Packers and bag fillers lift sacks and cartons of up to 25 kg all day, and their backs suffer. They need a hand-guided lifting manipulator on a column that carries the weight while the operator steers. One workplace handles both goods in turn. They stand tight on pallets, so only the top face is free. Some go in under a hood.

The maker sells about 100 a year through dealers. A dealer brings the machine in by fork truck, sets it up without the maker's help, and may later move it. Some customers allow drilling in the floor, others don't. The room is indoors and dusty, with compressed air but no electricity at the workplace.

If the air fails or a hose bursts, the load must neither fall nor be let go. EN 14238 applies.

| Need | Target or limit |
|---|---|
| Load | 25 kg |
| Air supply | 7 bar, 8 at most |
| Smallest top face | carton 400 x 300 mm, sack 450 x 300 mm |
| Reach, column centre to load centre, at every lift height | 2.5 m free-standing, 2.9 m fixed to the floor |
| Arc round the column | 300° |
| Height of the load's top face | 250 to 1,800 mm |
| Under a hood | load centre 300 mm inside its edge, 600 mm clear above the load |
| Clear height for feet under the operator's controls | 100 mm |
| Roof | 4.1 m |
| Hand force to raise or lower | 50 N |
| Sack to carton | by hand, within 10 s |
| Load speed after a hose bursts | 0.8 m/s at most |
| Tipping margin, free-standing, level floor | 1.3 |
| Footprint | 1,000 x 1,000 mm |
| Mass | 1,000 kg |
| Fork truck tines | 150 x 55 mm |

# The design

## What the hood and the floor decide

A load 300 mm inside a hood pulls on whatever holds it with 245 N x 0.3 m = 74 Nm. The arm must therefore be rigid down to the grip. A free-standing machine of at most 1,000 kg must not tip with that arm reaching out to 2.5 m.

| Choice | Option | Verdict |
|---|---|---|
| Holding the load | Rope balancer on a jib | A rope carries no moment, so the load swings back out of the hood |
| | Rigid arm on a parallelogram | Chosen: the tool stays upright at every height |
| Balancing | Counterweight | It balances one load only. Set midway between empty and loaded, it leaves 245 / 2 = 123 N at the hand: over the 50 N limit |
| | Air cylinder | Chosen: its pressure can be set to the load |
| Covering the floor | Arm of fixed length | Serves only a ring |
| | Elbow with a vertical axis | Chosen |
| Height | Arm alone | The hands travel the full 1,550 mm with the load |
| | Arm plus a 600 mm slide on the tool | Chosen: the arm needs only 950 mm of that range |
| Standing free at full stretch | More ballast | About 100 kg more, which uses up the mass limit |
| | Stops on the elbow, or floor anchors | Chosen |

## Reach and height

The links are 1,250 mm long. The elbow lies 120 mm beyond them, the tool axis 1,935 mm beyond the elbow, and the load 500 mm beyond the tool axis. The elbow swings 150° each way from folded. Reach is shortest at the top of the lift, where the links stand at 50.5°. There it is 3.27 m, or 2.77 m with the elbow held to 99°.

The links swing from 20.5° down to 50.5° up: 1,250 x (0.350 + 0.772) = 1,402 mm.

## One pressure for every height

About 106 kg hangs at the link's end when the arm is empty. The cylinder acts on a lever of 200 mm and has a 125 mm bore, which gives 1,227 N per bar.

- Empty: 1,040 N x 1.25 / 0.2 = 6.5 kN, or 5.3 bar.
- The load adds 245 x 1.25 / 0.2 = 1.53 kN, or 1.25 bar.
- Total: 6.55 bar from a 7 bar supply. A 100 mm bore would need 10.2 bar.

The trunnion lies 200 mm under the upper pivot. The rod's eye is 800 mm out and 160 mm below the link. With these pins the lever, taken against the tool's vertical travel, stays between 198 and 208 mm. The error is 2.6% either way, or 33 N at the hand. Little is left for friction, so the piston has a low-friction seal and the links and trunnion have rolling bearings.

## What the offset load does to the arm

At full stretch the moment on the column is about 3.4 kNm: 245 N x 3.7 m, 441 N of tool x 3.2 m, and the arm itself. The 139.7 x 6 mm column sees 42 MPa. It tilts by 5 mrad, which lowers the load by 18 mm.

The links are 115 mm apart, so the head's 1.65 kNm becomes 14.3 kN along level links and 22.5 kN at the top of the lift. The lower link is in compression. Its two 50 x 20 x 2.5 rails buckle at about 27 kN each and carry 11 kN. The cylinder passes between them. Sideways loads raise the estimate for one pivot bearing to 19 kN, hence sealed spherical rollers on 25 mm pins.

The lower fork pin sits in two plates that swing about the upper pin. Its 31 mm clearance hole and the plates' clamping holes allow 2.5 mm each way, or 1.2° at the head, to level the tool on site.

## Axes and brakes

| Axis | Needed | Given |
|---|---|---|
| Lift | 8.0 kN loaded | 8.6 kN at 7 bar |
| Slide | about 440 N with 20 kg of carriage | 1,370 N from a 50 mm cylinder |
| Slew | by hand; parked without air | 245 Nm brake, 330 mm disc |
| Elbow | the same | 215 Nm, 290 mm disc |
| Tool swivel | the same | 95 Nm, 140 mm disc |

All three brakes use the same 2 kN spring caliper. With a friction of 0.4, the slew gets 2 x 2,000 x 0.4 x 0.155 = 248 Nm. Air releases them. Slew, elbow and swivel each run in a pair of tapered roller bearings. The slew pair, 107 mm apart, carries about 32 kN each.

## Sack below, cartons above

Only the top faces are free, so the grip is by vacuum. The sack cup has 26,000 mm² inside: at 30 kPa it holds 780 N, three times the load. Six 70 mm cups at 50 kPa give up to 1,150 N on cartons, less what the lips lose. Both sit on one boom, which turns over by 180° and locks with a spring plunger. A valve on the boom picks the working side.

## Air without electricity

A relay gives the cylinder its empty pressure, plus a load signal that passes only while there is vacuum. One knob sets this signal for sacks, another for cartons; each kilogram off the setting puts 10 N on the hand. Release takes both hands, and the grip opens only after something else carries the load. The flow fuse in the cylinder's port shuts at 1.3 l/s: 1.3 l/s / 12,270 mm² = 0.106 m/s at the piston, or 0.66 m/s at the load.

A 16 mm conduit follows the near rail and passes up through the hollow elbow spindle into the forearm. A four-passage rotary joint lets the tool turn endlessly. An energy chain feeds the carriage. Hoses that cross the lift's pivots hang in bows.

## Made for a hundred a year

At this volume, tooling for castings has too few pieces to serve. Tube, plate and turned parts need none.

| Pieces | Material | Process and what it asks |
|---|---|---|
| Base, column | S235 | Flame or laser cut, sawn, welded; the 90 mm slab is the ballast |
| Fork, head, links, forearm | S355 | Laser-cut plate and sawn tube, welded; bearing seats bored afterwards |
| Gooseneck, handle hoop | S355 tube | Bent, one radius each |
| Pivot pins | 42CrMo4 | Turned and ground |
| Brake discs | S355 | Laser cut from 8 mm, ground to 7 |
| Cylinder heads, piston, barrel | 6061-T6, 6063-T6 | Turned; barrel honed |
| Swivel housing | 6061-T6 | Turned, drilled for air |
| Spacers, caps | 11SMnPb30 | Turned |
| Carton manifolds | 6063-T6 | Sawn from profile, drilled |
| Elbow cover | PA12 | Printed |

Bought: bearings, seals, calipers, size 25 ball rail, slide cylinder, valves, ejectors, carton cups, enclosures and a 3 litre reservoir.

## Building and servicing

1. Level the base and bolt on the column.
2. Join fork and slew unit, then bolt them to the column.
3. Hang the cylinder, pin the links and head, and lower in the forearm.
4. Bolt on the rotary joint, then the tool, which is built on the bench, then the handle.
5. Mount the valve boxes and the reservoir, draw the tubes, test for leaks, set the pressures, level the head and set the limits.

The pivot pins draw out sideways. A button on the blocking valve bleeds the cylinder before repairs.

## Check against the brief

| Target | Verdict |
|---|---|
| 25 kg at 7 bar | Not shown: 6.55 bar leaves 0.45 bar, which 9 kg more of arm would use up. The arm must be weighed and the pressure lost on the way to the cylinder measured |
| Smallest faces | Met: carton cups span 300 x 190 mm, sack lip 240 x 185 mm |
| Reach 2.5 / 2.9 m | Met: 2.77 / 3.27 m at the top of the lift |
| Arc 300° | Met: 350° |
| Top face 250 to 1,800 mm | Met with the lower limit set: about 115 to 2,060 mm for sacks, 175 to 2,120 mm for cartons, less up to about 90 mm of sag |
| Hood 300 / 600 mm | Met: 388 mm to the slide's mast; about 550 mm needed above the load |
| Feet 100 mm | Met once the lower limit is set on site for 120 mm, loaded at full reach |
| Roof 4.1 m | Met: 3.68 m |
| Hand force 50 N | To be tested: 33 N before friction, with the signal set to the load's weight |
| Changeover 10 s | To be tested |
| Burst hose 0.8 m/s | To be tested: fuse set for 0.66 m/s |
| Tipping margin 1.3 | To be tested: estimate 1.5 at 890 kg with the elbow stops set |
| Footprint | Met: 900 x 900 mm |
| Mass 1,000 kg | To be weighed: estimates run from 780 to 890 kg |
| Tines | Met: pockets 366 x 69 mm |
| Set-up and moves by a dealer | Not shown: the arm's pose on the fork truck, and how its lift is held without air, must be worked out; then a dealer must try the instructions |
| EN 14238, air failure, dust | Not met for cartons: one torn vacuum hose lets both rows of cups go. The rest is to be tested. If the ejector's supply hose bursts, only a non-return valve keeps the vacuum: how long a leaky sack then holds must be worked out, and the cup may need a vacuum reservoir |

Four weak spots must be put right in the model below before any machine ships:

- Unanchored at full stretch, the margin is only about 1.15, even at 890 kg. The elbow's sector stops must therefore leave the works in place, stay in until the anchors hold, and go back in before these are loosened.
- The slew and elbow stops are bare steel and must be met slowly. A hard hit could shake the load off or break a stop, so both axes need rubber buffers, sized for a loaded arm at full swing; arc and reach can spare the few degrees.
- The lower deck's welds limit the head's life. The estimate is 250,000 loaded swings from folded to full stretch. At one a minute, eight hours a day, that is 520 days, and a crack could drop the arm. Deck and welds must be strengthened to last the machine's working life; each kilogram added there costs the lift 0.05 bar.
- Both rows of carton cups hang on one ejector by hoses, which lie beyond its non-return valve. If one tears or slips off, the carton drops. Each manifold needs its own ejector with a non-return valve, screwed straight to it.

Weak spots that stay open:

- Shut-in air is no brake: the stopped arm gives by about 1 mm for every 2 N. Unless EN 14238 proves to allow this, the cylinder needs a rod lock.
- The lift has only 7% of pressure in hand. If the weighed arm, with its stronger deck, uses that up, the cylinder needs a larger bore.
- Loaded at full stretch, the whole arm sags by an estimated 90 mm. How far this tilts the tool must be worked out; if the 1.2° of levelling can't take it up, the arm must be stiffened.

design.py (build123d, millimetres) builds the pieces and their assembly, and ends with product, the parts list, where each made piece names the folder of its shop programs. Its other words: bodies: what moves as one, the first standing still; joins: how the copies of a body hold; joints: a tree, each at 0 in the pose drawn; stops: copies that meet at the end of a range; loops: pins that close a linkage; springs: their two ends; cables: drawn only; order: each copy with the way it comes from, and how far; show: about six seconds of the product at work; carries: the load of its use; yearly: how many are made in a year; spec: the ratings, loads, sizes and flows of such a product; drives: what moves each axis; tools: tool points with their payload. Part 1 of 5:

FILE: design.py
"""Air-balanced column manipulator for 25 kg, with a sack cup and six carton cups."""

from collections import namedtuple
from contextlib import contextmanager
from functools import cache
from math import asin, cos, degrees, hypot, pi, radians, sin, sqrt, tan

from build123d import *


# ---------------------------------------------------------------- axes and pose
PIVOT_Z, PIVOT_GAP, LINK = 2500, 115, 1250      # parallelogram
HEAD_REACH, FOREARM = 120, 1935                 # link end to elbow axis, elbow axis to tool axis
SLEW, ELBOW, SWIVEL = 5, -18, -18
LIFT_DOWN, LIFT_UP, ELBOW_SWING, SLIDE = 20.5, 50.5, 150, 600      # 1,400 of lift; at its bottom the handle leaves a foot gap of 156, less the arm's sag
PAYLOAD, BAR, BAR_MOST = 25, 7, 8
SEAT, JOURNAL, BALL_JOURNAL, SLIP = -0.02, 0.02, 0.01, -0.02      # bearing seats N7, journals m6 (k5 in ball bearings) and pins g6, within their bands
GROMMET_D = 30                                  # holes that tubes pass
WELD_GAP = 0.4                                  # play of a boss or tube in the hole that it is welded into

# ---------------------------------------------------------------- base and column
BASE, BASE_TOP, SLAB_T, SLAB_R = 900, 175, 90, 16
POCKET_W, POCKET_T, POCKET_H, CENTRE_RIB_LEN = 760, 8, 69, 235      # the centre ribs stop short of the anchors
FOOT_AT, FOOT_LEN = 418, 110
PLATE_W, PLATE_T, PLATE_R, PLATE_BOLTS, PLATE_HOLE, EARTH_AT = 460, 15, 25, 200, 15, (0, -88)
COLUMN_D, COLUMN_WALL, COLUMN_TOP = 139.7, 6, 1900
GUSSET_T, GUSSET_H, GUSSET_W = 10, 205, 138
FLANGE_D, FLANGE_T, FLANGE_PCD, FLANGE_BORE = 215, 15, 185, 125.4
COLUMN_LEN = COLUMN_TOP - FLANGE_T - BASE_TOP - PLATE_T

# ---------------------------------------------------------------- upright joints
# Tapered roller bearings to ISO 355, shaft seals to DIN 3760, locknuts to DIN 981 and tab washers to DIN 5406
Kit = namedtuple("Kit", "d outer width collar seal_w pitch nut_d nut_h washer_d washer_t tab corner")
SLEW_KIT = Kit(65, 100, 23, 80, 10, 2, 85, 12, 92, 1.5, 8, 1.5)
ELBOW_KIT = Kit(50, 80, 20, 65, 8, 1.5, 70, 11, 74, 1.25, 6, 1)
SWIVEL_KIT = Kit(40, 68, 19, 55, 7, 1.5, 58, 9, 62, 1.25, 6, 1)
SWIVEL_TOP_KIT = Kit(35, 62, 18, 46, 0, 1.5, 52, 8, 57, 1.25, 6, 1)
KEYWAY_DEEP = 2.5
DISC_T, DISC_PLATE = 7, 8                       # brake discs are ground on both faces, flat within 0.1
CALIPER_SEAT, CALIPER_SCREWS, CALIPER_X, CALIPER_TOP, PAD_X = 18.5, [(11, -47), (11, 47)], 16, 76, -9
CALIPER_PLAY, CALIPER_PIN_D, CALIPER_PIN_LEN = 1, 12, 14      # a caliper floats by this play each way, and stands as far off each face of its disc
EAR_W, EAR_OUT, EAR_NOTCH = 116, 24, 71

# A turned piece: where it starts, its outside and its bore as steps (diameter, up to z), grooves outside and channels in the bore (root diameter, from z, to z),
# the step whose far end tapers to the next, to lead in under seals, and the journal that runs into its shoulder with a fillet (step, radius).
Turned = namedtuple("Turned", "start outside bore grooves chamfer channels lead_in fillet", defaults=((), (), 0.5, (), None, None))
LEAD_IN_LEN = 3.5

SLEW_H, SLEW_SEATS = 140, (21, 105)             # above the column's top
SLEW_HOUSING = Turned(-6, [(125, FLANGE_T), (145, SLEW_H)], [(SLEW_KIT.outer + SEAT, SLEW_SEATS[0]), (90, SLEW_SEATS[1]), (SLEW_KIT.outer + SEAT, SLEW_H)], chamfer=1)
SLEW_DISC_D, SLEW_DISC_PCD, STOP_PCD, STOP_HOLES, STOP_ANGLE = 330, 123, 264, 12, 40
FLOOR_Z, FLOOR_T = COLUMN_TOP + SLEW_H + DISC_T / 2 + CALIPER_SEAT, 20
SLEW_SPINDLE = Turned(-20, [(SLEW_KIT.d, 1), (SLEW_KIT.d + JOURNAL, SLEW_SEATS[1] + SLEW_KIT.width), (SLEW_KIT.collar, SLEW_H + DISC_T + 2),
                             (100, FLOOR_Z - COLUMN_TOP), (70, FLOOR_Z + FLOOR_T + 6 - COLUMN_TOP)],
                      [(30, FLOOR_Z + FLOOR_T + 6 - COLUMN_TOP)], [(62, -1, 3)], 1, fillet=(1, SLEW_KIT.corner))
STRIKER_ANGLE, STRIKER_T, STRIKER_H, STRIKER_LEN, SLEW_BRAKE_ANGLE = 150, 6, 12, 60, 30

ELBOW_Z, ELBOW_H, ELBOW_SEATS = 2467, 130, (22, 100)
ELBOW_HOUSING = Turned(0, [(100, ELBOW_H)], [(ELBOW_KIT.outer + SEAT, ELBOW_SEATS[0]), (72, ELBOW_SEATS[1]), (ELBOW_KIT.outer + SEAT, ELBOW_H)],
                       [(88, ELBOW_SEATS[0] + 4, ELBOW_SEATS[1] - 4)], 1)
ELBOW_DISC_Z, ELBOW_DISC_D, ELBOW_DISC_PCD, ELBOW_STOP_PCD, ROOT_D, ROOT_TOP, CONDUIT_WAY = 2600, 290, 79, 220, 90, 243, 50
ELBOW_DISC_SCREWS = 12                          # they carry the brake's torque and the blow of a sector stop
ELBOW_SPINDLE = Turned(-14, [(ELBOW_KIT.d, 5), (ELBOW_KIT.d + JOURNAL, ELBOW_SEATS[1] + ELBOW_KIT.width), (ELBOW_KIT.collar, ELBOW_DISC_Z + DISC_T - ELBOW_Z), (ROOT_D, ROOT_TOP)],
                       [(28, 165), (74, ROOT_TOP)], [(47.6, 3, 7)], 1, fillet=(1, ELBOW_KIT.corner))

SWIVEL_Z, SWIVEL_H, SWIVEL_SEATS = 1567, 105, (28, 88)
SWIVEL_DISC_D, SWIVEL_DISC_PCD, SWIVEL_SPIGOT, SWIVEL_D, NECK_FLANGE_D, NECK_FLANGE_T, NECK_PCD, TOOL_PCD = 140, 86, 74, 84, 120, 12, 102, 72
# Four-passage rotary joint: five seals and the channels between them lie in the housing. The spindle steps down from its lower journal to one smooth land,
# and again to its upper journal, so that no bearing passes over the land and no edge under a seal
LAND_D, RING_D, RING_W, CHANNEL_W, RINGS_Z = 38, 45.5, 3.2, 5.4, [36 + 11 * k for k in range(5)]
CAGE_ROOM, SWIVEL_VENT_D, SWIVEL_VENT_Z = 4, 2, 30.5      # room behind each cup for the bearing's cage, and a vent for air that passes the lowest seal
PASSAGES_Z = [(a + b) / 2 for a, b in zip(RINGS_Z, RINGS_Z[1:])]
PASSAGE_D, PASSAGE_R, PORT_ANGLES, SPINDLE_FOOT, ELBOW_OUT, ELBOW_LEG = 5, 10.5, (150, 125, 100, 75), -15, 25, 18
SWIVEL_HOUSING = Turned(0, [(SWIVEL_SPIGOT, DISC_T), (96, SWIVEL_H - NECK_FLANGE_T), (NECK_FLANGE_D, SWIVEL_H), (76.2, SWIVEL_H + 4)],
                        [(SWIVEL_KIT.outer + SEAT, SWIVEL_SEATS[0]), (61, SWIVEL_SEATS[0] + CAGE_ROOM), (LAND_D + 0.2, SWIVEL_SEATS[1] - CAGE_ROOM), (55, SWIVEL_SEATS[1]),
                         (SWIVEL_TOP_KIT.outer + SEAT, SWIVEL_H + 4)], [(SWIVEL_D, 22, SWIVEL_H - NECK_FLANGE_T)],
                        channels=[*[(RING_D, z - RING_W / 2, z + RING_W / 2) for z in RINGS_Z], *[(47, z - CHANNEL_W / 2, z + CHANNEL_W / 2) for z in PASSAGES_Z]])
SWIVEL_SPINDLE = Turned(SPINDLE_FOOT, [(92, SPINDLE_FOOT + 12), (SWIVEL_KIT.collar, SWIVEL_SEATS[0] - SWIVEL_KIT.width), (SWIVEL_KIT.d + JOURNAL, SWIVEL_SEATS[0]),
                                       (LAND_D, SWIVEL_SEATS[1] - 0.5), (SWIVEL_TOP_KIT.d + JOURNAL, 103), (SWIVEL_TOP_KIT.d, 118)], (), [(32.6, 101, 105)], lead_in=3)
G18, G14, G12 = 9.728, 13.157, 20.955           # pipe threads to ISO 228
PITCH = {3: 0.5, 4: 0.7, 5: 0.8, 6: 1, 8: 1.25, 10: 1.5, 12: 1.75, 16: 2, 20: 2.5, G18: 0.907, G14: 1.337, G12: 1.814}

# ---------------------------------------------------------------- fork (heights from the upper pivot)
FORK_W, CHEEK_T, FORK_FRONT, FORK_REAR, FORK_TOP, FORK_LEAN, BACK_T = 230, 8, -72, 91, 40, 3, 6
FORK_BOTTOM = FLOOR_Z + FLOOR_T - PIVOT_Z
FORK_IN = FORK_W / 2 - CHEEK_T
TRUNNION_DROP, TRUNNION_PCD = 200, 64
LEVEL_W, LEVEL_T, LEVEL_COVER_T, LEVEL_DROP, LEVEL_CLAMP, JACK_GAP, JACK_T, JACK_OUT = 66, 10, 8, 145, 70, 9, 12, 8
PANEL_Z, WING, INLET_HOLES, INLET_T, INLET_AT, INLET_SCREWS = 2375, 250, [(-52, 26), (48, 26)], 6, (11, 60), (-7.5, 7.5)

# ---------------------------------------------------------------- links
PIN_D, BOSS_D, CAP_D, CAP_T = 25, 70, 40, 7
BEARING_D, BEARING_W, RACE_R, TRUNNION_BEARING_W = 52, 23, 21, 15      # sealed rollers in the links (up to 19 kN each), 6205 at the trunnion
FORK_BOSS_LEN, LINK_BOSS_LEN, HEAD_BOSS_LEN, RECESS, END_PLAY = 204, 116, 178, 8, 0.25      # the bearings lie back from the mouths of their bosses
LINK_D, LINK_WALL, LINK_TAIL, LID_T = 88.9, 4, 40, 3
RAIL_H, RAIL_W, RAIL_WALL, RAIL_IN, RAIL_FROM, RAIL_TO = 50, 20, 2.5, 73, 26, LINK - 62
RAIL_HOLES, CLIPS_AT, CLIP_H, BRANCH_OUT = (485, 810), (235, 505, 800, 1030), 13, 20
EYE_PLATE_T, EYE_PLATE_H = 10, 56
EYE_OUT, EYE_DROP, EYE_D, LUG_IN, LUG_T, EYE_BALL_W, EYE_SHANK = 800, 160, 20, 28, 10, 25, 77
STUB_AT, STUB_D, STOP_Y, STOP_BALL_W, STOP_ROD_LEN = 140, 30, 105, 16, 330
GUIDE_D, GUIDE_PIN_D, GUIDE_BRACKET_T, GUIDE_END, DIMPLE_D, DIMPLE_DEEP, OVERRUN = 40, 20, 15, 25.3, 6.2, 2, 2


def pivot_boss(length, waist=False):
    """A waist lets the upper link pass at the top of the lift"""
    half, seat = length / 2, length / 2 - RECESS - BEARING_W
    middle = [(45, 3 - seat), (32, seat - 3)] * waist
    return Turned(-half, [(BOSS_D, half)], [(BEARING_D + SEAT, -seat), *middle, (45, seat), (BEARING_D + SEAT, half)], [(50, -46, 46)] * waist)


def pin(length, d=PIN_D):
    return Turned(-length / 2, [(d + SLIP, length / 2)], chamfer=1.5)


def spacer(length, d=PIN_D):
    return Turned(0, [(d + 7, length)], [(d + 0.2, length)], chamfer=0.3)


def link_spacer(gap):
    """Its nose bears on the inner ring alone. Its body stands in the boss's mouth, which carries it while the link goes between its cheeks."""
    length = gap + RECESS - END_PLAY
    return spacer(length)._replace(outside=[(PIN_D + 6, 1.5), (BEARING_D - 0.4, length)], chamfer=0.5)


HEAD_IN, HEAD_T, DECK_T, DECK_W, DECK_Z, LOWER_DECK_Z, HEAD_FRONT = 62, 10, 12, 114, ELBOW_DISC_Z + DISC_T / 2 - CALIPER_SEAT - 12, 2470, -68
LOWER_DECK_T, DECK_TAB, DECK_BAY = 20, (82, 50), (58, 24, 30)      # the lower deck reaches round the upper link's tail to the cheeks
EAR_IN, EAR_HALF = 54, 12                       # ears of the cylinder's yoke
FORK_BOSS, LINK_BOSS, HEAD_BOSS = pivot_boss(FORK_BOSS_LEN), pivot_boss(LINK_BOSS_LEN), pivot_boss(HEAD_BOSS_LEN, True)
FORK_PIN, HEAD_PIN, EYE_PIN = pin(FORK_W + 2 * LEVEL_T), pin(2 * (HEAD_IN + HEAD_T)), pin(2 * (LUG_IN + LUG_T), EYE_D)
RAIL_PIN, TRUNNION = pin(2 * (RAIL_IN + RAIL_W + EYE_PLATE_T)), pin(FORK_W)
FORK_SPACER, HEAD_SPACER = link_spacer(FORK_IN - FORK_BOSS_LEN / 2), link_spacer(HEAD_IN - LINK_BOSS_LEN / 2)
TRUNNION_SPACER, EYE_SPACER = spacer(FORK_W / 2 - TRUNNION_BEARING_W - EAR_IN - EAR_HALF), spacer(LUG_IN - EYE_BALL_W / 2 - END_PLAY, EYE_D)
TRUNNION_BOSS = Turned(-20, [(80, 0)], [(45, -TRUNNION_BEARING_W), (BEARING_D + SEAT, 0)])
PIN_CAP = Turned(0, [(CAP_D, CAP_T)], chamfer=0.8)
STOP_STUB = Turned(-47, [(STUB_D, STOP_Y - STOP_BALL_W / 2 - 2.5)])      # through both walls of the link
STOP_GUIDE = Turned(-9.5, [(GUIDE_D, 9.5), (GUIDE_PIN_D - 0.05, GUIDE_END)])


# ---------------------------------------------------------------- balance cylinder (along its axis, from the trunnion)
def eye_reach(angle):
    """From the trunnion to the rod's eye, with the arm raised by this angle."""
    a = radians(angle)
    return hypot(EYE_OUT * cos(a) + EYE_DROP * sin(a), TRUNNION_DROP + EYE_OUT * sin(a) - EYE_DROP * cos(a))


BORE, BARREL_D, ROD_D, END_W, END_T, TIE_AT, TIE_LEN = 125, 132, 25, 134, 12, 53, 360
YOKE_Z, BARREL_FROM, SPIGOT_H, PORT_Z, PASSAGE_OUT, VENT_R, FUSE_LEN = 104, 144, 8, 130, 30, 46, 14
PILOT_D, PILOT_H, PILOT_DOWEL, DOWEL_HOLE = 40, 5, (45, 0), 7.97      # the rear head is centred and clocked in the yoke's plate
CUSHION_D, CUSHION_H, CUSHION_PCD = 30, 10, 84  # four pads on each head take the piston at the ends of the lift
EYE_Z = eye_reach(0)
STROKE = [round(eye_reach(a) - EYE_Z, 2) for a in (-LIFT_DOWN, LIFT_UP)]
PISTON_Z, PISTON_H, NOSE_TO, BUSH_LEN, BELLOWS_TO = round(BARREL_FROM + SPIGOT_H + CUSHION_H - STROKE[0], 1), 32, 512, 40, 748
BARREL_TO = round(PISTON_Z + STROKE[1] + PISTON_H + CUSHION_H + SPIGOT_H, 1)
BARREL = Turned(0, [(BARREL_D, BARREL_TO - BARREL_FROM)], [(BORE, BARREL_TO - BARREL_FROM)], chamfer=0.8)
REAR_HEAD = Turned(YOKE_Z + END_T - PILOT_H, [(PILOT_D, YOKE_Z + END_T), (BARREL_D, BARREL_FROM), (124.9, BARREL_FROM + SPIGOT_H)], (), [(122, BARREL_FROM + 2, BARREL_FROM + 4.7)])
FRONT_HEAD = Turned(BARREL_TO - SPIGOT_H, [(124.9, BARREL_TO), (BARREL_D, BARREL_TO + 6), (60, NOSE_TO - 15), (40, NOSE_TO)], [(27, NOSE_TO - BUSH_LEN), (30, NOSE_TO)])
ROD_BUSH = Turned(0, [(30.08, BUSH_LEN)], [(25.1, BUSH_LEN)])
SEAL_Z, SEAL_ROOT, SEAL_W, BAND_Z, BAND_W = 4, 110, 10, 19, 10      # grooves of the piston, for a low-friction lip seal and a guide band
PISTON = Turned(0, [(124.4, PISTON_H)], [(40, 18), (16.05, PISTON_H)], [(SEAL_ROOT, SEAL_Z - 0.5, SEAL_Z + SEAL_W), (122, BAND_Z, BAND_Z + BAND_W)])
PISTON_ROD = Turned(1, [(16, PISTON_H), (ROD_D - 0.05, 478), (20, 518)], (), [(13, 19, 23), (17.6, 478, 481)], 1)

# ---------------------------------------------------------------- elbow head and forearm
COVER_W, COVER_WALL, COVER_FRONT, COVER_CORNER, COVER_TOP, COVER_KNEE, COVER_TOE = 123, 3, -67, 28, 96, -58, (82, -142)
NUB, STOP_PLATE_T, STOP_PLATE_SCREWS, HORN_W, HORN_TOP = (-73, -52), 12, [(-15, 52), (18, 52)], 35, 2624
BEAM, BEAM_WALL, BEAM_Z, BEAM_FROM, BEAM_TO, BEAM_END_T = 80, 3, 2666, 24, 1280, 6
NECK_D, NECK_WALL, NECK_R, NECK_BOTTOM, OUTLET_Z, OUTLET_ANGLE = 76.1, 2.6, 330, SWIVEL_Z + SWIVEL_H + 6, 1810, 150
FINGER_LEN, FINGER_TAPER, FINGER_W, FINGER_ROOT_W, FINGER_T, FINGER_Z = 195, 178, 23, 70, 12, 2617
STOP_EDGE = round((FINGER_W / 2 - (HEAD_IN + HEAD_T + STOP_PLATE_T) * cos(radians(ELBOW_SWING))) / sin(radians(ELBOW_SWING)) - HEAD_REACH, 1)

# ---------------------------------------------------------------- tool
TOOL_Z, TOOL_T, TOOL_BRAKE_ANGLE = SWIVEL_Z + SPINDLE_FOOT, 15, 135
POST, POST_WALL, POST_X, POST_BOTTOM = 40, 3, 58, 650
POST_BACK, POST_FACE = POST_X - POST / 2, POST_X + POST / 2
SEAT_W, SEAT_BAR, SEAT_T = 30, 8, 6             # the rail's seat and its shoulder are milled after the post is welded, flat within 0.05
RAIL_X = POST_FACE + SEAT_T
GUIDE_Z, GUIDE_LEN, GUIDE_PITCH, GUIDE_H, GUIDE_W = 720, 760, 60, 18, 23      # size 25 ball rail, M6 screws
GUIDE_SCREWS = [GUIDE_Z + 20 + GUIDE_PITCH * k for k in range(13)]
BLOCK_LEN, BLOCK_W, BLOCK_TOP, BLOCK_SCREWS = 59, 48, 33, 17.5
CARRIAGE_Z, CARRIAGE_H, CARRIAGE_T, SIDE_Y, SIDE_T, SIDE_SCREWS = 1325, 150, 12, 44, 8, range(15, 136, 30)
CARRIAGE_X = RAIL_X + BLOCK_TOP
BUFFER_AT = (CARRIAGE_X + CARRIAGE_T / 2, 0)
BLOCKS_AT = (BLOCK_LEN / 2, CARRIAGE_H - BLOCK_LEN / 2)
RAM_AT, RAM_Z, RAM_BORE, RAM_W, RAM_HOLES, RAM_LEN = (72.5, 108.5), 715, 50, 65, 46.5, 106 + SLIDE      # ISO 15552 cylinder as the slide's drive
MAST_X, MAST_W, MAST_D, MAST_WALL, MAST_FROM, MAST_TO, BRACKET_T = 88, 40, 20, 1.5, 1410, RAM_Z + RAM_LEN + 37 + SLIDE, 10
CHAIN_Y, CHAIN_FIXED, CHAIN_MOVING, CHAIN_TAB_Z, CHAIN_SCREWS, CHAIN_COLLAR, SHELF_Z, SHELF_T = -75, 14, 116, 1554, 19, 22, 1227, 6
BOX_AT, BOX_W, BOX_H, BOX_D, BOX_LID, BOX_WALL, BOX_PLATE_T, BOX_ARMS = (-5, -80, 1465), 190, 240, 72, 28, 3, 5, (1380, 1500)
BOX_MOUNTS = [(x, y) for x in (-29, 29) for y in (-106, 106)]
BOX_CORNERS = [(x, y) for x in (-83, 83) for y in (-108, 108)]
BOX_GLANDS, BOX_GLAND_Z = {"near bar": -55, "chain": 0, "far bar": 50}, 56
REGULATORS_Y, GAUGES_Y, DIALS_Z = {"sack": 24, "carton": -24}, {"sack": 72, "carton": -72}, 37      # in the wall that faces the operator
REGULATOR_THREAD, REGULATOR_PORTS, FITTING_LEN, GAUGE_D, GAUGE_PORT = 28, {"inlet": (18, 8, -38), "out": (18, -8, -38)}, 14, 40, (16, 0, -30)
CABINET_X, CABINET_W, CABINET_H, CABINET_D, CABINET_DOOR, CABINET_WALL = -5, 200, 310, 132, 18, 1.5
CABINET_MOUNTS = [(CABINET_X + x, y) for x in (-32, 32) for y in (-138, 138)]
CABINET_CORNERS = [(CABINET_X + x, y) for x in (-90, 90) for y in (-145, 145)]
BULKHEAD_AT, WHISTLE_AT, CABINET_VENTS = (-55, 65), (-65, 115), (-45, -28, -11)
TANK_X, TANK_D, TANK_LEN, TANK_OUT, TANK_SCREWS = 170, 114, 370, 62, [(238, -100), (238, 100)]
TANK_PORT = (TANK_X, -140, TANK_OUT + TANK_D / 2 + 12)      # above the condensate, which a cock lets out at the bottom
VALVE_PLATE_T, VALVE_D, PORT_LEN, SIDE_PORT_LEN, GLAND_D, GLAND_THREAD, GLAND_LEN = 8, 28, 12, 20, 20, 10, 17
BOX_DECK, CABINET_DECK = BOX_WALL + VALVE_PLATE_T, CABINET_WALL + VALVE_PLATE_T

# Air valves, to catalogue sizes: the body's width, height and depth, its push-in ports, and where its setting knob stands.
# A port on the body faces the lid; one beside the body is an elbow. No two ports face each other
Valve = namedtuple("Valve", "w h d ports knob", defaults=(None,))
Port = namedtuple("Port", "x y tube way", defaults=((0, 0, 1),))
UP, DOWN, BACKWARD = (0, 1, 0), (0, -1, 0), (-1, 0, 0)


def port_row(pitch, y, x=0, **tubes):
    return {name: Port(x + pitch * (k - (len(tubes) - 1) / 2), y, tube) for k, (name, tube) in enumerate(tubes.items())}


VALVES = {
    "Filter regulator": Valve(53, 53, 53, {"inlet": Port(-38, 0, 10, UP), "out": Port(38, 0, 10), "sense": Port(0, -19, 4), "drain": Port(0, -115, 6, DOWN)}),
    "Relay valve": Valve(66, 66, 66, {"inlet": Port(46, 0, 10), "out": Port(-46, 0, 12, DOWN), **port_row(24, 14, pilot=4, sense=4)}),
    "Non-return valve": Valve(80, 24, VALVE_D, port_row(44, 0, out=10, inlet=10)),
    "Main distributor": Valve(72, 40, VALVE_D, {**port_row(19, 9, inlet=10, tank=10, relay=10), **port_row(16, -9, hold=4, supply=8, down=4, warning=4)}),
    "Pressure valve": Valve(64, 25, VALVE_D, port_row(13, 0, -8, inlet=4, out=6, sense=4), (19, 0)),
    "Bulkhead": Valve(44, 44, VALVE_D, {**port_row(14, 12, brake=6, run=4), **port_row(14, 0, up=6, supply=8, lower=6), **port_row(14, -12, pilot=4, down=6)}),
    "Impulse valve": Valve(100, 22, VALVE_D, port_row(17, 0, set=4, gripping=8, inlet=8, released=4, reset=4)),
    "Slide valve": Valve(118, 22, VALVE_D, port_row(20, 0, raising=4, up=6, inlet=6, lower=6, lowering=4)),
    "Distributor": Valve(64, 32, VALVE_D, {**port_row(15, 8, sack=4, slide=6, grip=8), **port_row(15, -8, carton=4, bar=4, inlet=8)}),
    "Run distributor": Valve(60, 20, VALVE_D, port_row(12, 0, inlet=4, brake=6, arm=4, bar=4)),
    "Two-hand valve": Valve(52, 66, VALVE_D, {**port_row(24, 18, unload=4, timer=4), **port_row(24, -18, near=4, far=4)}),
    "Unload valve": Valve(48, 20, VALVE_D, port_row(11, 0, inlet=4, out=4, pilot=4)),
    "Release timer": Valve(72, 27, VALVE_D, port_row(13, 0, -10, start=6, inlet=4, out=4), (20, 0)),
    "Vacuum sensor": Valve(56, 25, VALVE_D, {**port_row(12, 6, inlet=4, vent=4, out=4), **port_row(24, -6, gauge=4, vacuum=4)}),
    "Tube terminal": Valve(44, 44, VALVE_D, {"conduit": Port(-22, 0, 15, BACKWARD), **port_row(12, 8, sack=4, release=4), **port_row(13, -7, 1, air=8, carton=4, vent=4)}),
    "Selector valve": Valve(76, 30, VALVE_D, port_row(16, 0, -10, sack=8, carton=8, inlet=8), (24, 0)),
    "Release valve": Valve(60, 26, VALVE_D, {"pilot": Port(-14, 0, 4)}),
}
# What each valve is there for: its kind, where it stands on its plate, and how it is turned
IN_CABINET = {"filter": ("Filter regulator", 37, 72, 0), "non-return": ("Non-return valve", 78, -20, 90), "main": ("Main distributor", 54, -110, 0),
              "relay": ("Relay valve", -38, -100, 0), "bulkhead": ("Bulkhead", *BULKHEAD_AT, 0), "warning": ("Pressure valve", -52, 112, 0),
              "hold": ("Pressure valve", 4, -2, 90), "set-down": ("Pressure valve", -87, -10, 90)}
IN_BOX = {"slide": ("Slide valve", 14, 92, 0), "grip": ("Impulse valve", 20, 64, 0), "supply": ("Distributor", 56, 30, 0), "unload": ("Unload valve", -4, 37, 0),
          "bulkhead": ("Bulkhead", 0, 0, 0), "two-hand": ("Two-hand valve", 59, -25, 0), "run": ("Run distributor", -2, -36, 0), "timer": ("Release timer", 44, -78, 0),
          "sack sensor": ("Vacuum sensor", -24, -61, 0), "carton sensor": ("Vacuum sensor", -24, -88, 0)}
ON_BOOM = {"terminal": ("Tube terminal", 332, 42, 0), "selector": ("Selector valve", 296, -36, 0)}
ON_CUP = {"release": ("Release valve", -24, -38, 90)}

# ---------------------------------------------------------------- handle
HANDLE_D, HANDLE_WALL, HANDLE_Z, HANDLE_T, HOOP_X, HOOP_Y, HOOP_R = 21.3, 1.6, 600, 6, -45, 225, 60
BAR_X, BAR_Y, TIE_T = POST_BACK - 8 - HANDLE_D / 2, 125, 8
BRIDGE_Z = SHELF_Z + SHELF_T
HOOP_TOP = BRIDGE_Z + HANDLE_T + HANDLE_D / 2
SLEEVE_D, SLEEVE_LEN, SADDLES_Y, SADDLE_SCREWS, BRIDGE_SCREWS = 26, 585, (-40, 40), 20, [(20, -18), (20, 18)]
CLAMP_Z, CLAMP_BOLTS = 679, [(y, z) for y in (-26, 26) for z in (-12, 12)]
STATION_W, STATION_LEN, SELECTOR_LEN, STATIONS_Z, SELECTOR_Z, STATION_FEED = 44, 100, 70, (675, 1160), 978, -22
STRAP_IN, STRAP_SCREWS, STRAP_EAR, STRAP_GAP = 16, 18, 1.5, 0.4

# ---------------------------------------------------------------- gripper (along the boom, from the tool axis)
HUB_Z, HUB_D, HUB_FROM, HUB_TO, HUB_BEARING = 1345, 88, 160, 226, (30, 55, 13)      # 6006 bearings
HUB = Turned(HUB_FROM, [(HUB_D, HUB_TO)], [(HUB_BEARING[1] + SEAT, HUB_FROM + HUB_BEARING[2]), (48, HUB_TO - HUB_BEARING[2]), (HUB_BEARING[1] + SEAT, HUB_TO)], chamfer=1)
HUB_SPACER = spacer(HUB_TO - HUB_FROM - 2 * HUB_BEARING[2], HUB_BEARING[0])      # keeps the end screw's pull off the balls
INDEX_D, INDEX_T, INDEX_R, INDEX_X, INDEX_PULL, SLOT_R, SHAFT_FLAT, NOSE_FLAT = 144, 6, 62, 152, 6, 36, 12, 21      # index disc with its stop slot
INDEX_HOLE, INDEX_OVER, PLUNGER_THREAD = 6.3, 1, 15      # the stops lie a degree past the holes, so that the plunger always drops in
GRIPPER_SHAFT = Turned(INDEX_X + 0.3, [(HUB_BEARING[0] + BALL_JOURNAL, HUB_TO), (36, HUB_TO + 3), (46, 280)])
BOOM_W, BOOM_H, BOOM_FROM, BOOM_TO, GRIP_X, CUP_X = 30, 20, 236, 520, 325, 500
BOOM_Z, NOSE_FLAT_FROM, SHAFT_FLAT_TO = HUB_Z + NOSE_FLAT, BOOM_FROM - 4, INDEX_X + INDEX_T + 0.5
BOOM_TOP, BOOM_SHELF_T, SHELF_SCREWS = BOOM_Z + BOOM_H, 8, (300, 440)
EJECTOR_AT, EJECTOR_FEET, EJECTOR_PORTS = (432, -35), [(-45, 23), (25, -22)], {"inlet": (-77, 8), "sense": (-40, 4), "vent": (-20, 4)}
STEM_Z, STEM_T, HANGER_EAR_T, HANGER_Z, HANGER_T, HANGER_SCREWS = 1318, 12, 10, 1290, 6, [(x, y) for x in (-20, 38) for y in (-30, 30)]
CUP_W, CUP_L, CUP_R, CUP_WALL, CUP_TOP, CUP_TOP_T, CUP_H, LIP_W, LIP_H = 145, 200, 45, 2, 1179, 6, 51, 20, 25
CUP_BRACKET_W, CUP_BRACKET_T, CUP_BRACKET_X = 140, 5, (-68, 64, -35)      # toe, back, top edge
SUCTION_AT, SUCTION_SCREWS, BLOW_OFF_D, CUP_SCREWS, SENSE_AT = (25, 0), 38, 8, [(-52, -14), (-52, 40)], (-52, 13)
BALL_Z, LEAN, LEAN_TOWARD = 1432, 23, -38
CROSS_Z, CROSS_T, ROW_X, ROW_W, ROW_H, ROW_LEN, ROW_SCREWS, CARTON_PITCH = 26, 10, 60, 45, 22, 330, 15, 115
ROW_R, GALLERY_D, GALLERY_Y = 1.5, 8.8, -2       # vacuum gallery of the manifold profile


# ---------------------------------------------------------------- modelling helpers
X, Y, Z = Vector(1, 0, 0), Vector(0, 1, 0), Vector(0, 0, 1)
CUT, BOTH = Mode.SUBTRACT, (-1, 1)


def polar(r, angle, *z):
    return (r * cos(radians(angle)), r * sin(radians(angle)), *z)


def circle_of(pcd, count, start=0):
    return [polar(pcd / 2, start + 360 * k / count) for k in range(count)]


def square_of(half):
    return [(x, y) for x in (-half, half) for y in (-half, half)]


def mirrored(*half):
    return [*half, *[(x, -y, *r) for x, y, *r in half[::-1]]]


def outline(*corners, on=Plane.XY):
    """A sketch through corners (x, y) or (x, y, radius)."""
    with BuildSketch(on) as sketch:
        Polygon(*[c[:2] for c in corners], align=None)
        for x, y, radius in [c for c in corners if len(c) == 3]:
            fillet(sketch.vertices().sort_by_distance((x, y, 0))[0], radius)
    return sketch.sketch


def oblong(x0, x1, y0, y1, radius=0, z=0):
    corner = (radius,) if radius else ()
    return outline((x0, y0, *corner), (x1, y0, *corner), (x1, y1, *corner), (x0, y1, *corner), on=Plane.XY.offset(z))


def contour(start, steps, chamfer_by, side, lead_in=None):
    """Points (radius, z) along the steps of an outside (side 1) or a bore (side -1), with a chamfer on each edge that stands out."""
    points, z = [], start
    for k, (d, to) in enumerate(steps):
        before, after = (side * (d - steps[j][0]) / 2 if 0 <= j < len(steps) else 99 for j in (k - 1, k + 1))
        first, last = (min(chamfer_by, drop / 2) if drop > 0 else 0 for drop in (before, after))
        along, last = (LEAD_IN_LEN, 0) if k == lead_in else (last, last)
        points += [(d / 2 - side * first, z), (d / 2, z + first)][not first:] + [(d / 2, to - along), (d / 2 - side * last, to)][:1 + bool(last)]
        z = to
    return points


def turn(shape):
    """Revolves a turned piece about z, and cuts its grooves."""
    outside = contour(shape.start, shape.outside, shape.chamfer, 1, shape.lead_in)
    if shape.fillet:
        journal, radius = shape.fillet
        d, shoulder = shape.outside[journal]
        outside[outside.index((d / 2, shoulder))] = (d / 2, shoulder, radius)
    bore = contour(shape.start, shape.bore, shape.chamfer, -1) or [(0, shape.start), (0, outside[-1][1])]
    revolve(outline(*outside, *bore[::-1], on=Plane.XZ), Axis.Z)
    for root, z0, z1 in shape.grooves:
        revolve(outline((root / 2, z0), (root, z0), (root, z1), (root / 2, z1), on=Plane.XZ), Axis.Z, mode=CUT)
    for root, z0, z1 in shape.channels:
        rod(root, z0, z1, CUT)


def peg(d, at, way, length, mode=Mode.ADD):
    with Locations(Plane(at, z_dir=way)):
        Cylinder(d / 2, length, align=(Align.CENTER, Align.CENTER, Align.MIN), mode=mode)


def rod(d, z0, z1, mode=Mode.ADD):
    peg(d, (0, 0, z0), Z, z1 - z0, mode)


def block(x0, x1, y0, y1, z0, z1, mode=Mode.ADD):
    with Locations((x0, y0, z0)):
        Box(x1 - x0, y1 - y0, z1 - z0, align=Align.MIN, mode=mode)


def hexagon(flats, z0, z1, mode=Mode.ADD):
    extrude(outline(*circle_of(flats / cos(radians(30)), 6), on=Plane.XY.offset(z0)), z1 - z0, mode=mode)


def holes(d, *points):
    with Locations(*points):
        Hole(d / 2)


def tapped(d, at, way, depth):
    """A blind thread, with the tap drill's hole beyond it."""
    peg(d, at, way, depth, CUT)
    peg(round(d - PITCH[d], 1), at, way, depth + 3 * PITCH[d], CUT)


def countersunk(d, z, way, *points):
    """Clearance holes for ISO 10642 screws of size d, sunk from the face at z."""
    for x, y in points:
        with Locations(Plane((x, y, z), z_dir=way)):
            CounterSinkHole(0.55 * d, 1.12 * d, counter_sink_angle=90)


def caliper_ear(disc_d, angle, thickness):
    """The forked ear that a brake caliper is screwed to."""
    edge, frame = disc_d / 2, Plane.XY.rotated((0, 0, angle))
    extrude(outline((0, -EAR_W / 2), (edge + EAR_OUT, -EAR_W / 2, 10), (edge + EAR_OUT, EAR_W / 2, 10), (0, EAR_W / 2), on=frame), thickness)
    extrude(outline((edge - 19, -EAR_NOTCH / 2, 3), (edge + 40, -EAR_NOTCH / 2), (edge + 40, EAR_NOTCH / 2), (edge - 19, EAR_NOTCH / 2, 3), on=frame), thickness, mode=CUT)
    holes(9, *[frame.from_local_coords((edge + x, y)) for x, y in CALIPER_SCREWS])


def keyway(kit, z0, z1):
    """Seat of a tab washer's inner tab, from the spindle's end at z0."""
    way = 1 if z1 > z0 else -1
    block(kit.d / 2 - KEYWAY_DEEP, kit.d, -kit.tab / 2, kit.tab / 2, *sorted((z0 - way, z1)), CUT)
    peg(kit.tab, (kit.d / 2 - KEYWAY_DEEP, 0, z1), X, 10, CUT)


def valve_screws(name, x=0, y=0, turned=0):
    """Two screws pass through opposite corners of the body."""
    corner = Vector(VALVES[name].w / 2 - 4.5, VALVES[name].h / 2 - 4.5).rotate(Axis.Z, turned)
    return [(x + s * corner.X, y + s * corner.Y) for s in (-1, 1)]


def beside(valve, port):
    return abs(port.x) >= valve.w / 2 or abs(port.y) >= valve.h / 2


def valve_port(name, letter):
    """The mouth of a port, and the way out of it."""
    valve, port = VALVES[name], VALVES[name].ports[letter]
    way = Vector(port.way)
    return Vector(port.x, port.y, valve.d / 2) + way * SIDE_PORT_LEN if beside(valve, port) else Vector(port.x, port.y, valve.d + PORT_LEN), way


def port(table, deck, name):
    """The same for a port such as "relay.out" of a valve on its plate."""
    valve, letter = name.split(".")
    kind, x, y, turned = table[valve]
    mouth, way = (v.rotate(Axis.Z, turned) for v in valve_port(kind, letter))
    return mouth + Vector(x, y, deck), way


def in_line_with(name):
    mouth, _ = port(IN_CABINET, CABINET_DECK, name)
    return mouth.X, mouth.Z


ANCHORS = circle_of(2 * PLATE_BOLTS, 4)
# The cabinet's glands: x, z, and top or bottom
CABINET_GLANDS = {"inlet": (*in_line_with("filter.inlet"), 1), "lift": (*in_line_with("relay.out"), -1), "signals": (14, 80, -1), "tank": (54, 85, -1)}


def cheek_rear(z):
    return FORK_REAR - (z - FORK_BOTTOM) * tan(radians(FORK_LEAN))


# ================================================================ made pieces
def turned_piece(shape):
    with BuildPart() as piece:
        turn(shape)
    return piece.part


def tube_piece(d, wall, length):
    with BuildPart() as piece:
        rod(d, 0, length)
        rod(d - 2 * wall, 0, length, CUT)
    return piece.part


def flat_piece(thickness, *corners):
    with BuildPart() as piece:
        extrude(outline(*corners), thickness)
    return piece.part


def box_tube(w, h, wall, z0, z1):
    extrude(oblong(-w / 2, w / 2, -h / 2, h / 2, 2 * wall, z0), z1 - z0)
    extrude(oblong(wall - w / 2, w / 2 - wall, wall - h / 2, h / 2 - wall, wall, z0), z1 - z0, mode=CUT)


def pin_piece(shape, screw):
    with BuildPart() as piece:
        turn(shape)
        for end in (-1, 1):
            tapped(screw, (0, 0, -end * shape.start), -end * Z, 24)
            with Locations(Plane((0, 0, -end * shape.start), z_dir=end * Z)):
                CounterSinkHole(screw / 2, screw / 2 + 1.5, depth=3, counter_sink_angle=90)
    return piece.part


# ---------------------------------------------------------------- base and column
@cache
def make_slab():
    with BuildPart() as piece:
        extrude(oblong(-BASE / 2, BASE / 2, -BASE / 2, BASE / 2, SLAB_R), SLAB_T)      # solid ballast
        for x, y in square_of(FOOT_AT):
            tapped(20, (x, y, 0), Z, 50)
        for x, y in square_of(PLATE_BOLTS):
            tapped(12, (x, y, SLAB_T), -Z, 28)
        holes(PLATE_HOLE, *ANCHORS)      # for floor anchors M12, under the foot plate's spare holes
    return piece.part


@cache
def make_pocket_rib():
    return flat_piece(POCKET_T, (-BASE / 2, 0), (BASE / 2, 0), (BASE / 2, POCKET_H), (-BASE / 2, POCKET_H))


@cache
def make_centre_rib():
    return flat_piece(POCKET_T, (0, 0), (CENTRE_RIB_LEN, 0), (CENTRE_RIB_LEN, POCKET_H), (0, POCKET_H))


@cache
def make_pocket_floor():
    with BuildPart() as piece:
        extrude(oblong(-POCKET_W / 2, POCKET_W / 2, -BASE / 2, BASE / 2, 2), POCKET_T)
        holes(22, *ANCHORS)
    return piece.part


@cache
def make_foot_plate():
    with BuildPart() as piece:
        extrude(oblong(-PLATE_W / 2, PLATE_W / 2, -PLATE_W / 2, PLATE_W / 2, PLATE_R), PLATE_T)
        holes(PLATE_HOLE, *square_of(PLATE_BOLTS), *ANCHORS)
        holes(8, EARTH_AT)
        holes(40, (0, 0))      # drain
    return piece.part


@cache
def make_column():
    return tube_piece(COLUMN_D, COLUMN_WALL, COLUMN_LEN)


@cache
def make_gusset():
    return flat_piece(GUSSET_T, (45, 0), (GUSSET_W, 0), (GUSSET_W, 20, 10), (18, GUSSET_H, 10), (0, GUSSET_H), (0, 85), (16, 85, 12))


@cache
def make_column_flange():
    with BuildPart() as piece:
        rod(FLANGE_D, 0, FLANGE_T)
        holes(FLANGE_BORE, (0, 0))
        holes(13.5, *circle_of(FLANGE_PCD, 4))
    return piece.part


@cache
def make_slew_flange():
    return make_column_flange()


# ---------------------------------------------------------------- slew unit and fork
@cache
def make_slew_housing():
    with BuildPart() as piece:
        turn(SLEW_HOUSING)
        for x, y in circle_of(SLEW_DISC_PCD, 6):
            tapped(8, (x, y, SLEW_H), -Z, 18)
    return piece.part


@cache
def make_slew_disc():
    with BuildPart() as piece:
        rod(SLEW_DISC_D, 0, DISC_T)
        holes(90, (0, 0))
        holes(10, *circle_of(STOP_PCD, STOP_HOLES, STOP_ANGLE))
        countersunk(8, DISC_T, Z, *circle_of(SLEW_DISC_PCD, 6))
    return piece.part


@cache
def make_slew_spindle():
    with BuildPart() as piece:
        turn(SLEW_SPINDLE)
        keyway(SLEW_KIT, SLEW_SPINDLE.start, -1)
    return piece.part


@cache
def make_fork_floor():
    with BuildPart() as piece:
        extrude(oblong(FORK_FRONT, FORK_REAR + BACK_T + 1, -FORK_W / 2, FORK_W / 2, 2), FLOOR_T)
        tip = (STOP_PCD + STRIKER_LEN) / 2 + 2
        extrude(outline((0, -15), (tip, -15, 8), (tip, 15, 8), (0, 15), on=Plane.XY.rotated((0, 0, STRIKER_ANGLE))), FLOOR_T)
        caliper_ear(SLEW_DISC_D, SLEW_BRAKE_ANGLE, FLOOR_T)
        holes(SLEW_SPINDLE.outside[-1][0] + WELD_GAP, (0, 0))
    return piece.part


@cache
def make_striker():
    half = STRIKER_LEN / 2
    return flat_piece(STRIKER_T, (-half, 0), (-half, -STRIKER_H, 2), (half, -STRIKER_H, 2), (half, 0))


@cache
def make_fork_cheek():
    with BuildPart() as piece:
        extrude(outline((FORK_FRONT, FORK_BOTTOM), (FORK_REAR, FORK_BOTTOM), (cheek_rear(FORK_TOP), FORK_TOP), (FORK_FRONT, FORK_TOP, 3)), CHEEK_T)
        extrude(oblong(-40, 58, FORK_BOTTOM + 8, FORK_BOTTOM + 24, 2), CHEEK_T, mode=CUT)
        holes(PIN_D, (0, 0))
        holes(31, (0, -PIVOT_GAP))      # the lower pin floats here and is carried by the levelling plates
        holes(TRUNNION_BOSS.outside[0][0] + WELD_GAP, (0, -TRUNNION_DROP))
        holes(8, (0, -LEVEL_CLAMP))
        holes(6.6, *INLET_HOLES)
        holes(7, (-52, -22), (-52, -70))
    return piece.part

@cache
def make_fork_rib():
    return flat_piece(CHEEK_T, (0, FORK_BOTTOM), (47, FORK_BOTTOM), (40, FORK_BOTTOM + 60, 150), (11, FORK_BOTTOM + 185, 150), (11, FORK_TOP - 4), (0, FORK_TOP - 4))


@cache
def make_fork_back():
    bottom, top = ((z + PIVOT_Z - PANEL_Z) / cos(radians(FORK_LEAN)) for z in (FORK_BOTTOM + 0.33, FORK_TOP))
    with BuildPart() as piece:
        extrude(outline((-FORK_W / 2, bottom), (FORK_W / 2, bottom), (FORK_W / 2, -125, 10), (WING, -125, 10), (WING, 125, 10), (FORK_W / 2, 125, 10),
                        (FORK_W / 2, top), (-FORK_W / 2, top)), BACK_T)      # with a wing for the reservoir
        extrude(oblong(-60, 60, -275, -195, 15), BACK_T, mode=CUT)
        holes(GROMMET_D, BULKHEAD_AT)
        holes(22, (FORK_W / 2 + JACK_OUT, PIVOT_Z - PIVOT_GAP - PANEL_Z))      # reaches the jack screw
        holes(5, *CABINET_MOUNTS)
        holes(6, *TANK_SCREWS)
    return piece.part


@cache
def make_trunnion_boss():
    with BuildPart() as piece:
        turn(TRUNNION_BOSS)
        holes(6, *circle_of(TRUNNION_PCD, 4, 45))
    return piece.part


@cache
def make_jack_lug():
    with BuildPart() as piece:
        extrude(outline((-15, 0), (15, 0), (9, 18, 5), (-9, 18, 5)), JACK_T)
        holes(8, (0, JACK_OUT))
    return piece.part


@cache
def make_guide_bracket():
    with BuildPart() as piece:
        extrude(oblong(-22, 85, -26, 26, 3), GUIDE_BRACKET_T)
        holes(GUIDE_PIN_D, (0, 0))
        holes(8.5, (38, 0))
    return piece.part


def levelling_blank(thickness):
    extrude(outline((-LEVEL_W / 2, -LEVEL_DROP, 5), (LEVEL_W / 2, -LEVEL_DROP, 5), (LEVEL_W / 2, 0), (-LEVEL_W / 2, 0)), thickness)
    rod(LEVEL_W, 0, thickness)
    holes(11, (0, -LEVEL_CLAMP))


@cache
def make_levelling_plate():
    with BuildPart() as piece:
        levelling_blank(LEVEL_T)
        holes(PIN_D, (0, 0), (0, -PIVOT_GAP))
    return piece.part


@cache
def make_levelling_cover():
    with BuildPart() as piece:
        levelling_blank(LEVEL_COVER_T)
        countersunk(8, LEVEL_COVER_T, Z, (0, 0), (0, -PIVOT_GAP))
    return piece.part


@cache
def make_inlet_bracket():
    """It bridges the upper link's boss, inside the near cheek."""
    (x0, y0), (x1, _) = INLET_HOLES
    x, y = INLET_AT
    with BuildPart() as piece:
        extrude(outline((x0 - 10, y0 - 10, 4), (x0 + 10, y0 - 10), (x0 + 16, y0 + 12), (x1 - 16, y0 + 12), (x1 - 10, y0 - 10), (x1 + 10, y0 - 10, 4),
                        (x1 + 10, y0 + 20, 4), (x + 16, y0 + 22), (x + 10, y + 16, 4), (x - 10, y + 16, 4), (x - 16, y0 + 22), (x0 - 10, y0 + 20, 4)), INLET_T)
        holes(6, *INLET_HOLES)
        holes(5.5, *[(x, y + up) for up in INLET_SCREWS])
    return piece.part


# ---------------------------------------------------------------- links and pivots
@cache
def make_fork_boss():
    return turned_piece(FORK_BOSS)


@cache
def make_link_boss():
    return turned_piece(LINK_BOSS)


@cache
def make_head_boss():
    return turned_piece(HEAD_BOSS)


@cache
def make_fork_pin():
    return pin_piece(FORK_PIN, 8)


@cache
def make_head_pin():
    return pin_piece(HEAD_PIN, 10)


@cache
def make_eye_pin():
    return pin_piece(EYE_PIN, 10)


@cache
def make_rail_pin():
    with BuildPart() as piece:
        turn(RAIL_PIN)
        for end in (-1, 1):      # seats of the set screws
            peg(DIMPLE_D, (PIN_D / 2 - DIMPLE_DEEP, 0, end * (RAIL_IN + RAIL_W + EYE_PLATE_T / 2)), X, PIN_D, CUT)
    return piece.part


@cache
def make_trunnion():
    return pin_piece(TRUNNION, 10)


@cache
def make_fork_spacer():
    return turned_piece(FORK_SPACER)


@cache
def make_head_spacer():
    return turned_piece(HEAD_SPACER)


@cache
def make_trunnion_spacer():
    return turned_piece(TRUNNION_SPACER)


@cache
def make_eye_spacer():
    return turned_piece(EYE_SPACER)


@cache
def make_pin_cap():
    with BuildPart() as piece:
        turn(PIN_CAP)
        countersunk(10, CAP_T, Z, (0, 0))
    return piece.part


@cache
def make_link_tube():
    with BuildPart() as piece:
        rod(LINK_D, -LINK_TAIL, LINK + LINK_TAIL)
        rod(LINK_D - 2 * LINK_WALL, -LINK_TAIL, LINK + LINK_TAIL, CUT)
        for z in (0, LINK):
            peg(BOSS_D + WELD_GAP, (0, -LINK_D, z), Y, 2 * LINK_D, CUT)
        peg(STUB_D + WELD_GAP, (0, -LINK_D, STUB_AT), Y, 2 * LINK_D, CUT)
    return piece.part


@cache
def make_tube_lid():
    with BuildPart() as piece:
        rod(84, 0, LID_T)
        holes(4, (0, 0))      # vent
    return piece.part


@cache
def make_link_lug():
    top = EYE_DROP - sqrt((LINK_D / 2) ** 2 - LUG_IN ** 2)
    with BuildPart() as piece:
        extrude(outline((-68, top), (-58, 70, 60), (-28, -27, 26), (27, -27, 26), (22, top)), LUG_T)
        holes(EYE_D, (0, 0))
        holes(10.5, (-50, top - 16))
    return piece.part


@cache
def make_stop_stub():
    with BuildPart() as piece:
        turn(STOP_STUB)
        tapped(12, (0, 0, STOP_STUB.outside[-1][1]), -Z, 24)
    return piece.part


@cache
def make_stop_guide():
    with BuildPart() as piece:
        turn(STOP_GUIDE)
        peg(12.5, (-GUIDE_D, 0, 0), X, 2 * GUIDE_D, CUT)
        tapped(8, (0, 0, GUIDE_END), -Z, 12)
    return piece.part


@cache
def make_link_rail():
    with BuildPart() as piece:
        box_tube(RAIL_H, RAIL_W, RAIL_WALL, RAIL_FROM, RAIL_TO)
        peg(BOSS_D, (0, -RAIL_W, 0), Y, 2 * RAIL_W, CUT)
        for z in RAIL_HOLES:
            peg(6, (0, -RAIL_W, z), Y, 2 * RAIL_W, CUT)
        for z in CLIPS_AT:
            peg(6, (RAIL_H / 2, 0, z), -X, 2 * RAIL_WALL, CUT)
    return piece.part


@cache
def make_eye_plate():
    half = EYE_PLATE_H / 2
    with BuildPart() as piece:
        extrude(outline((0, -half), (150, -half, 3), (95, half, 3), (0, half)), EYE_PLATE_T)
        rod(EYE_PLATE_H, 0, EYE_PLATE_T)
        holes(PIN_D, (0, 0))
        peg(6, (0, -half, EYE_PLATE_T / 2), Y, half, CUT)
    return piece.part


# ---------------------------------------------------------------- balance cylinder
def end_plate():
    extrude(oblong(-END_W / 2, END_W / 2, -END_W / 2, END_W / 2, 14), END_T)


@cache
def make_yoke_plate():
    with BuildPart() as piece:
        end_plate()
        holes(10, *square_of(TIE_AT))
        holes(PILOT_D + 0.2, (0, 0))
        holes(8.2, PILOT_DOWEL)
    return piece.part


@cache
def make_yoke_ear():
    with BuildPart() as piece:
        extrude(outline(*mirrored((0, 22), (40, 16), (YOKE_Z - 20, 16), (YOKE_Z, 24))), EAR_HALF)      # necked to pass the lower link's boss
        rod(44, 0, EAR_HALF)
        holes(PIN_D, (0, 0))
        peg(6, (0, 23, EAR_HALF / 2), -Y, 23, CUT)
    return piece.part


@cache
def make_front_plate():
    with BuildPart() as piece:
        end_plate()
        holes(60.4, (0, 0))
        holes(11, *square_of(TIE_AT))
        holes(16, (-VENT_R, 0))
    return piece.part


@cache
def make_rear_head():
    face = BARREL_FROM + SPIGOT_H
    with BuildPart() as piece:
        turn(REAR_HEAD)
        peg(G12, (-BARREL_D / 2, 0, PORT_Z), X, 31, CUT)      # takes the flow fuse under the blocking valve
        peg(19.1, (-BARREL_D / 2, 0, PORT_Z), X, 44, CUT)
        peg(12, (-PASSAGE_OUT, 0, face), -Z, face - PORT_Z, CUT)
        peg(DOWEL_HOLE, (*PILOT_DOWEL, YOKE_Z + END_T), Z, 12, CUT)
        for x, y in circle_of(CUSHION_PCD, 4, 45):
            tapped(6, (x, y, face), -Z, 9.5)
    return piece.part


@cache
def make_front_head():
    with BuildPart() as piece:
        turn(FRONT_HEAD)
        peg(G18, (-VENT_R, 0, FRONT_HEAD.start), Z, END_W, CUT)
        for x, y in circle_of(CUSHION_PCD, 4, 45):
            peg(6, (x, y, FRONT_HEAD.start), Z, END_W, CUT)
    return piece.part


@cache
def make_barrel():
    return turned_piece(BARREL)


@cache
def make_rod_bush():
    return turned_piece(ROD_BUSH)


@cache
def make_piston():
    return turned_piece(PISTON)


@cache
def make_piston_rod():
    return turned_piece(PISTON_ROD)


# ---------------------------------------------------------------- elbow head and forearm
@cache
def make_head_cheek():
    top = DECK_Z - PIVOT_Z
    with BuildPart() as piece:
        extrude(outline((HEAD_FRONT, top), (HEAD_FRONT, -62), (-52, -76, 10), (-42, -162, 34), (48, -162, 44), (48, 45, 10), (22, top)), HEAD_T)
        peg(26, (*NUB, 0), Z, HEAD_T)
        holes(PIN_D, (0, 0))
        holes(BOSS_D + WELD_GAP, (0, -PIVOT_GAP))
        holes(10, *STOP_PLATE_SCREWS)
        holes(6, (NUB[0] - 4, NUB[1]))
        holes(6.6, (-24, -68), (24, -68))
        holes(5, (-37, -39), (-38, -88))
    return piece.part


def deck_nose():
    front, half, corner = COVER_FRONT + COVER_WALL, DECK_W / 2, COVER_CORNER - 1
    return [(front + corner, half), (front, half - corner), (front, corner - half), (front + corner, -half)]


@cache
def make_upper_deck():
    rear, half, wide = HEAD_REACH + HEAD_FRONT, DECK_W / 2, HEAD_IN + HEAD_T
    with BuildPart() as piece:
        extrude(outline(*deck_nose(), (rear, -half), (rear, -wide), (HEAD_REACH + 20, -wide), (HEAD_REACH + 20, wide), (rear, wide), (rear, half)), DECK_T)
        caliper_ear(ELBOW_DISC_D, 90, DECK_T)
        holes(ELBOW_HOUSING.outside[0][0] + WELD_GAP, (0, 0))
        tapped(5, (COVER_FRONT + COVER_WALL, 0, DECK_T / 2), X, 9)
    return piece.part
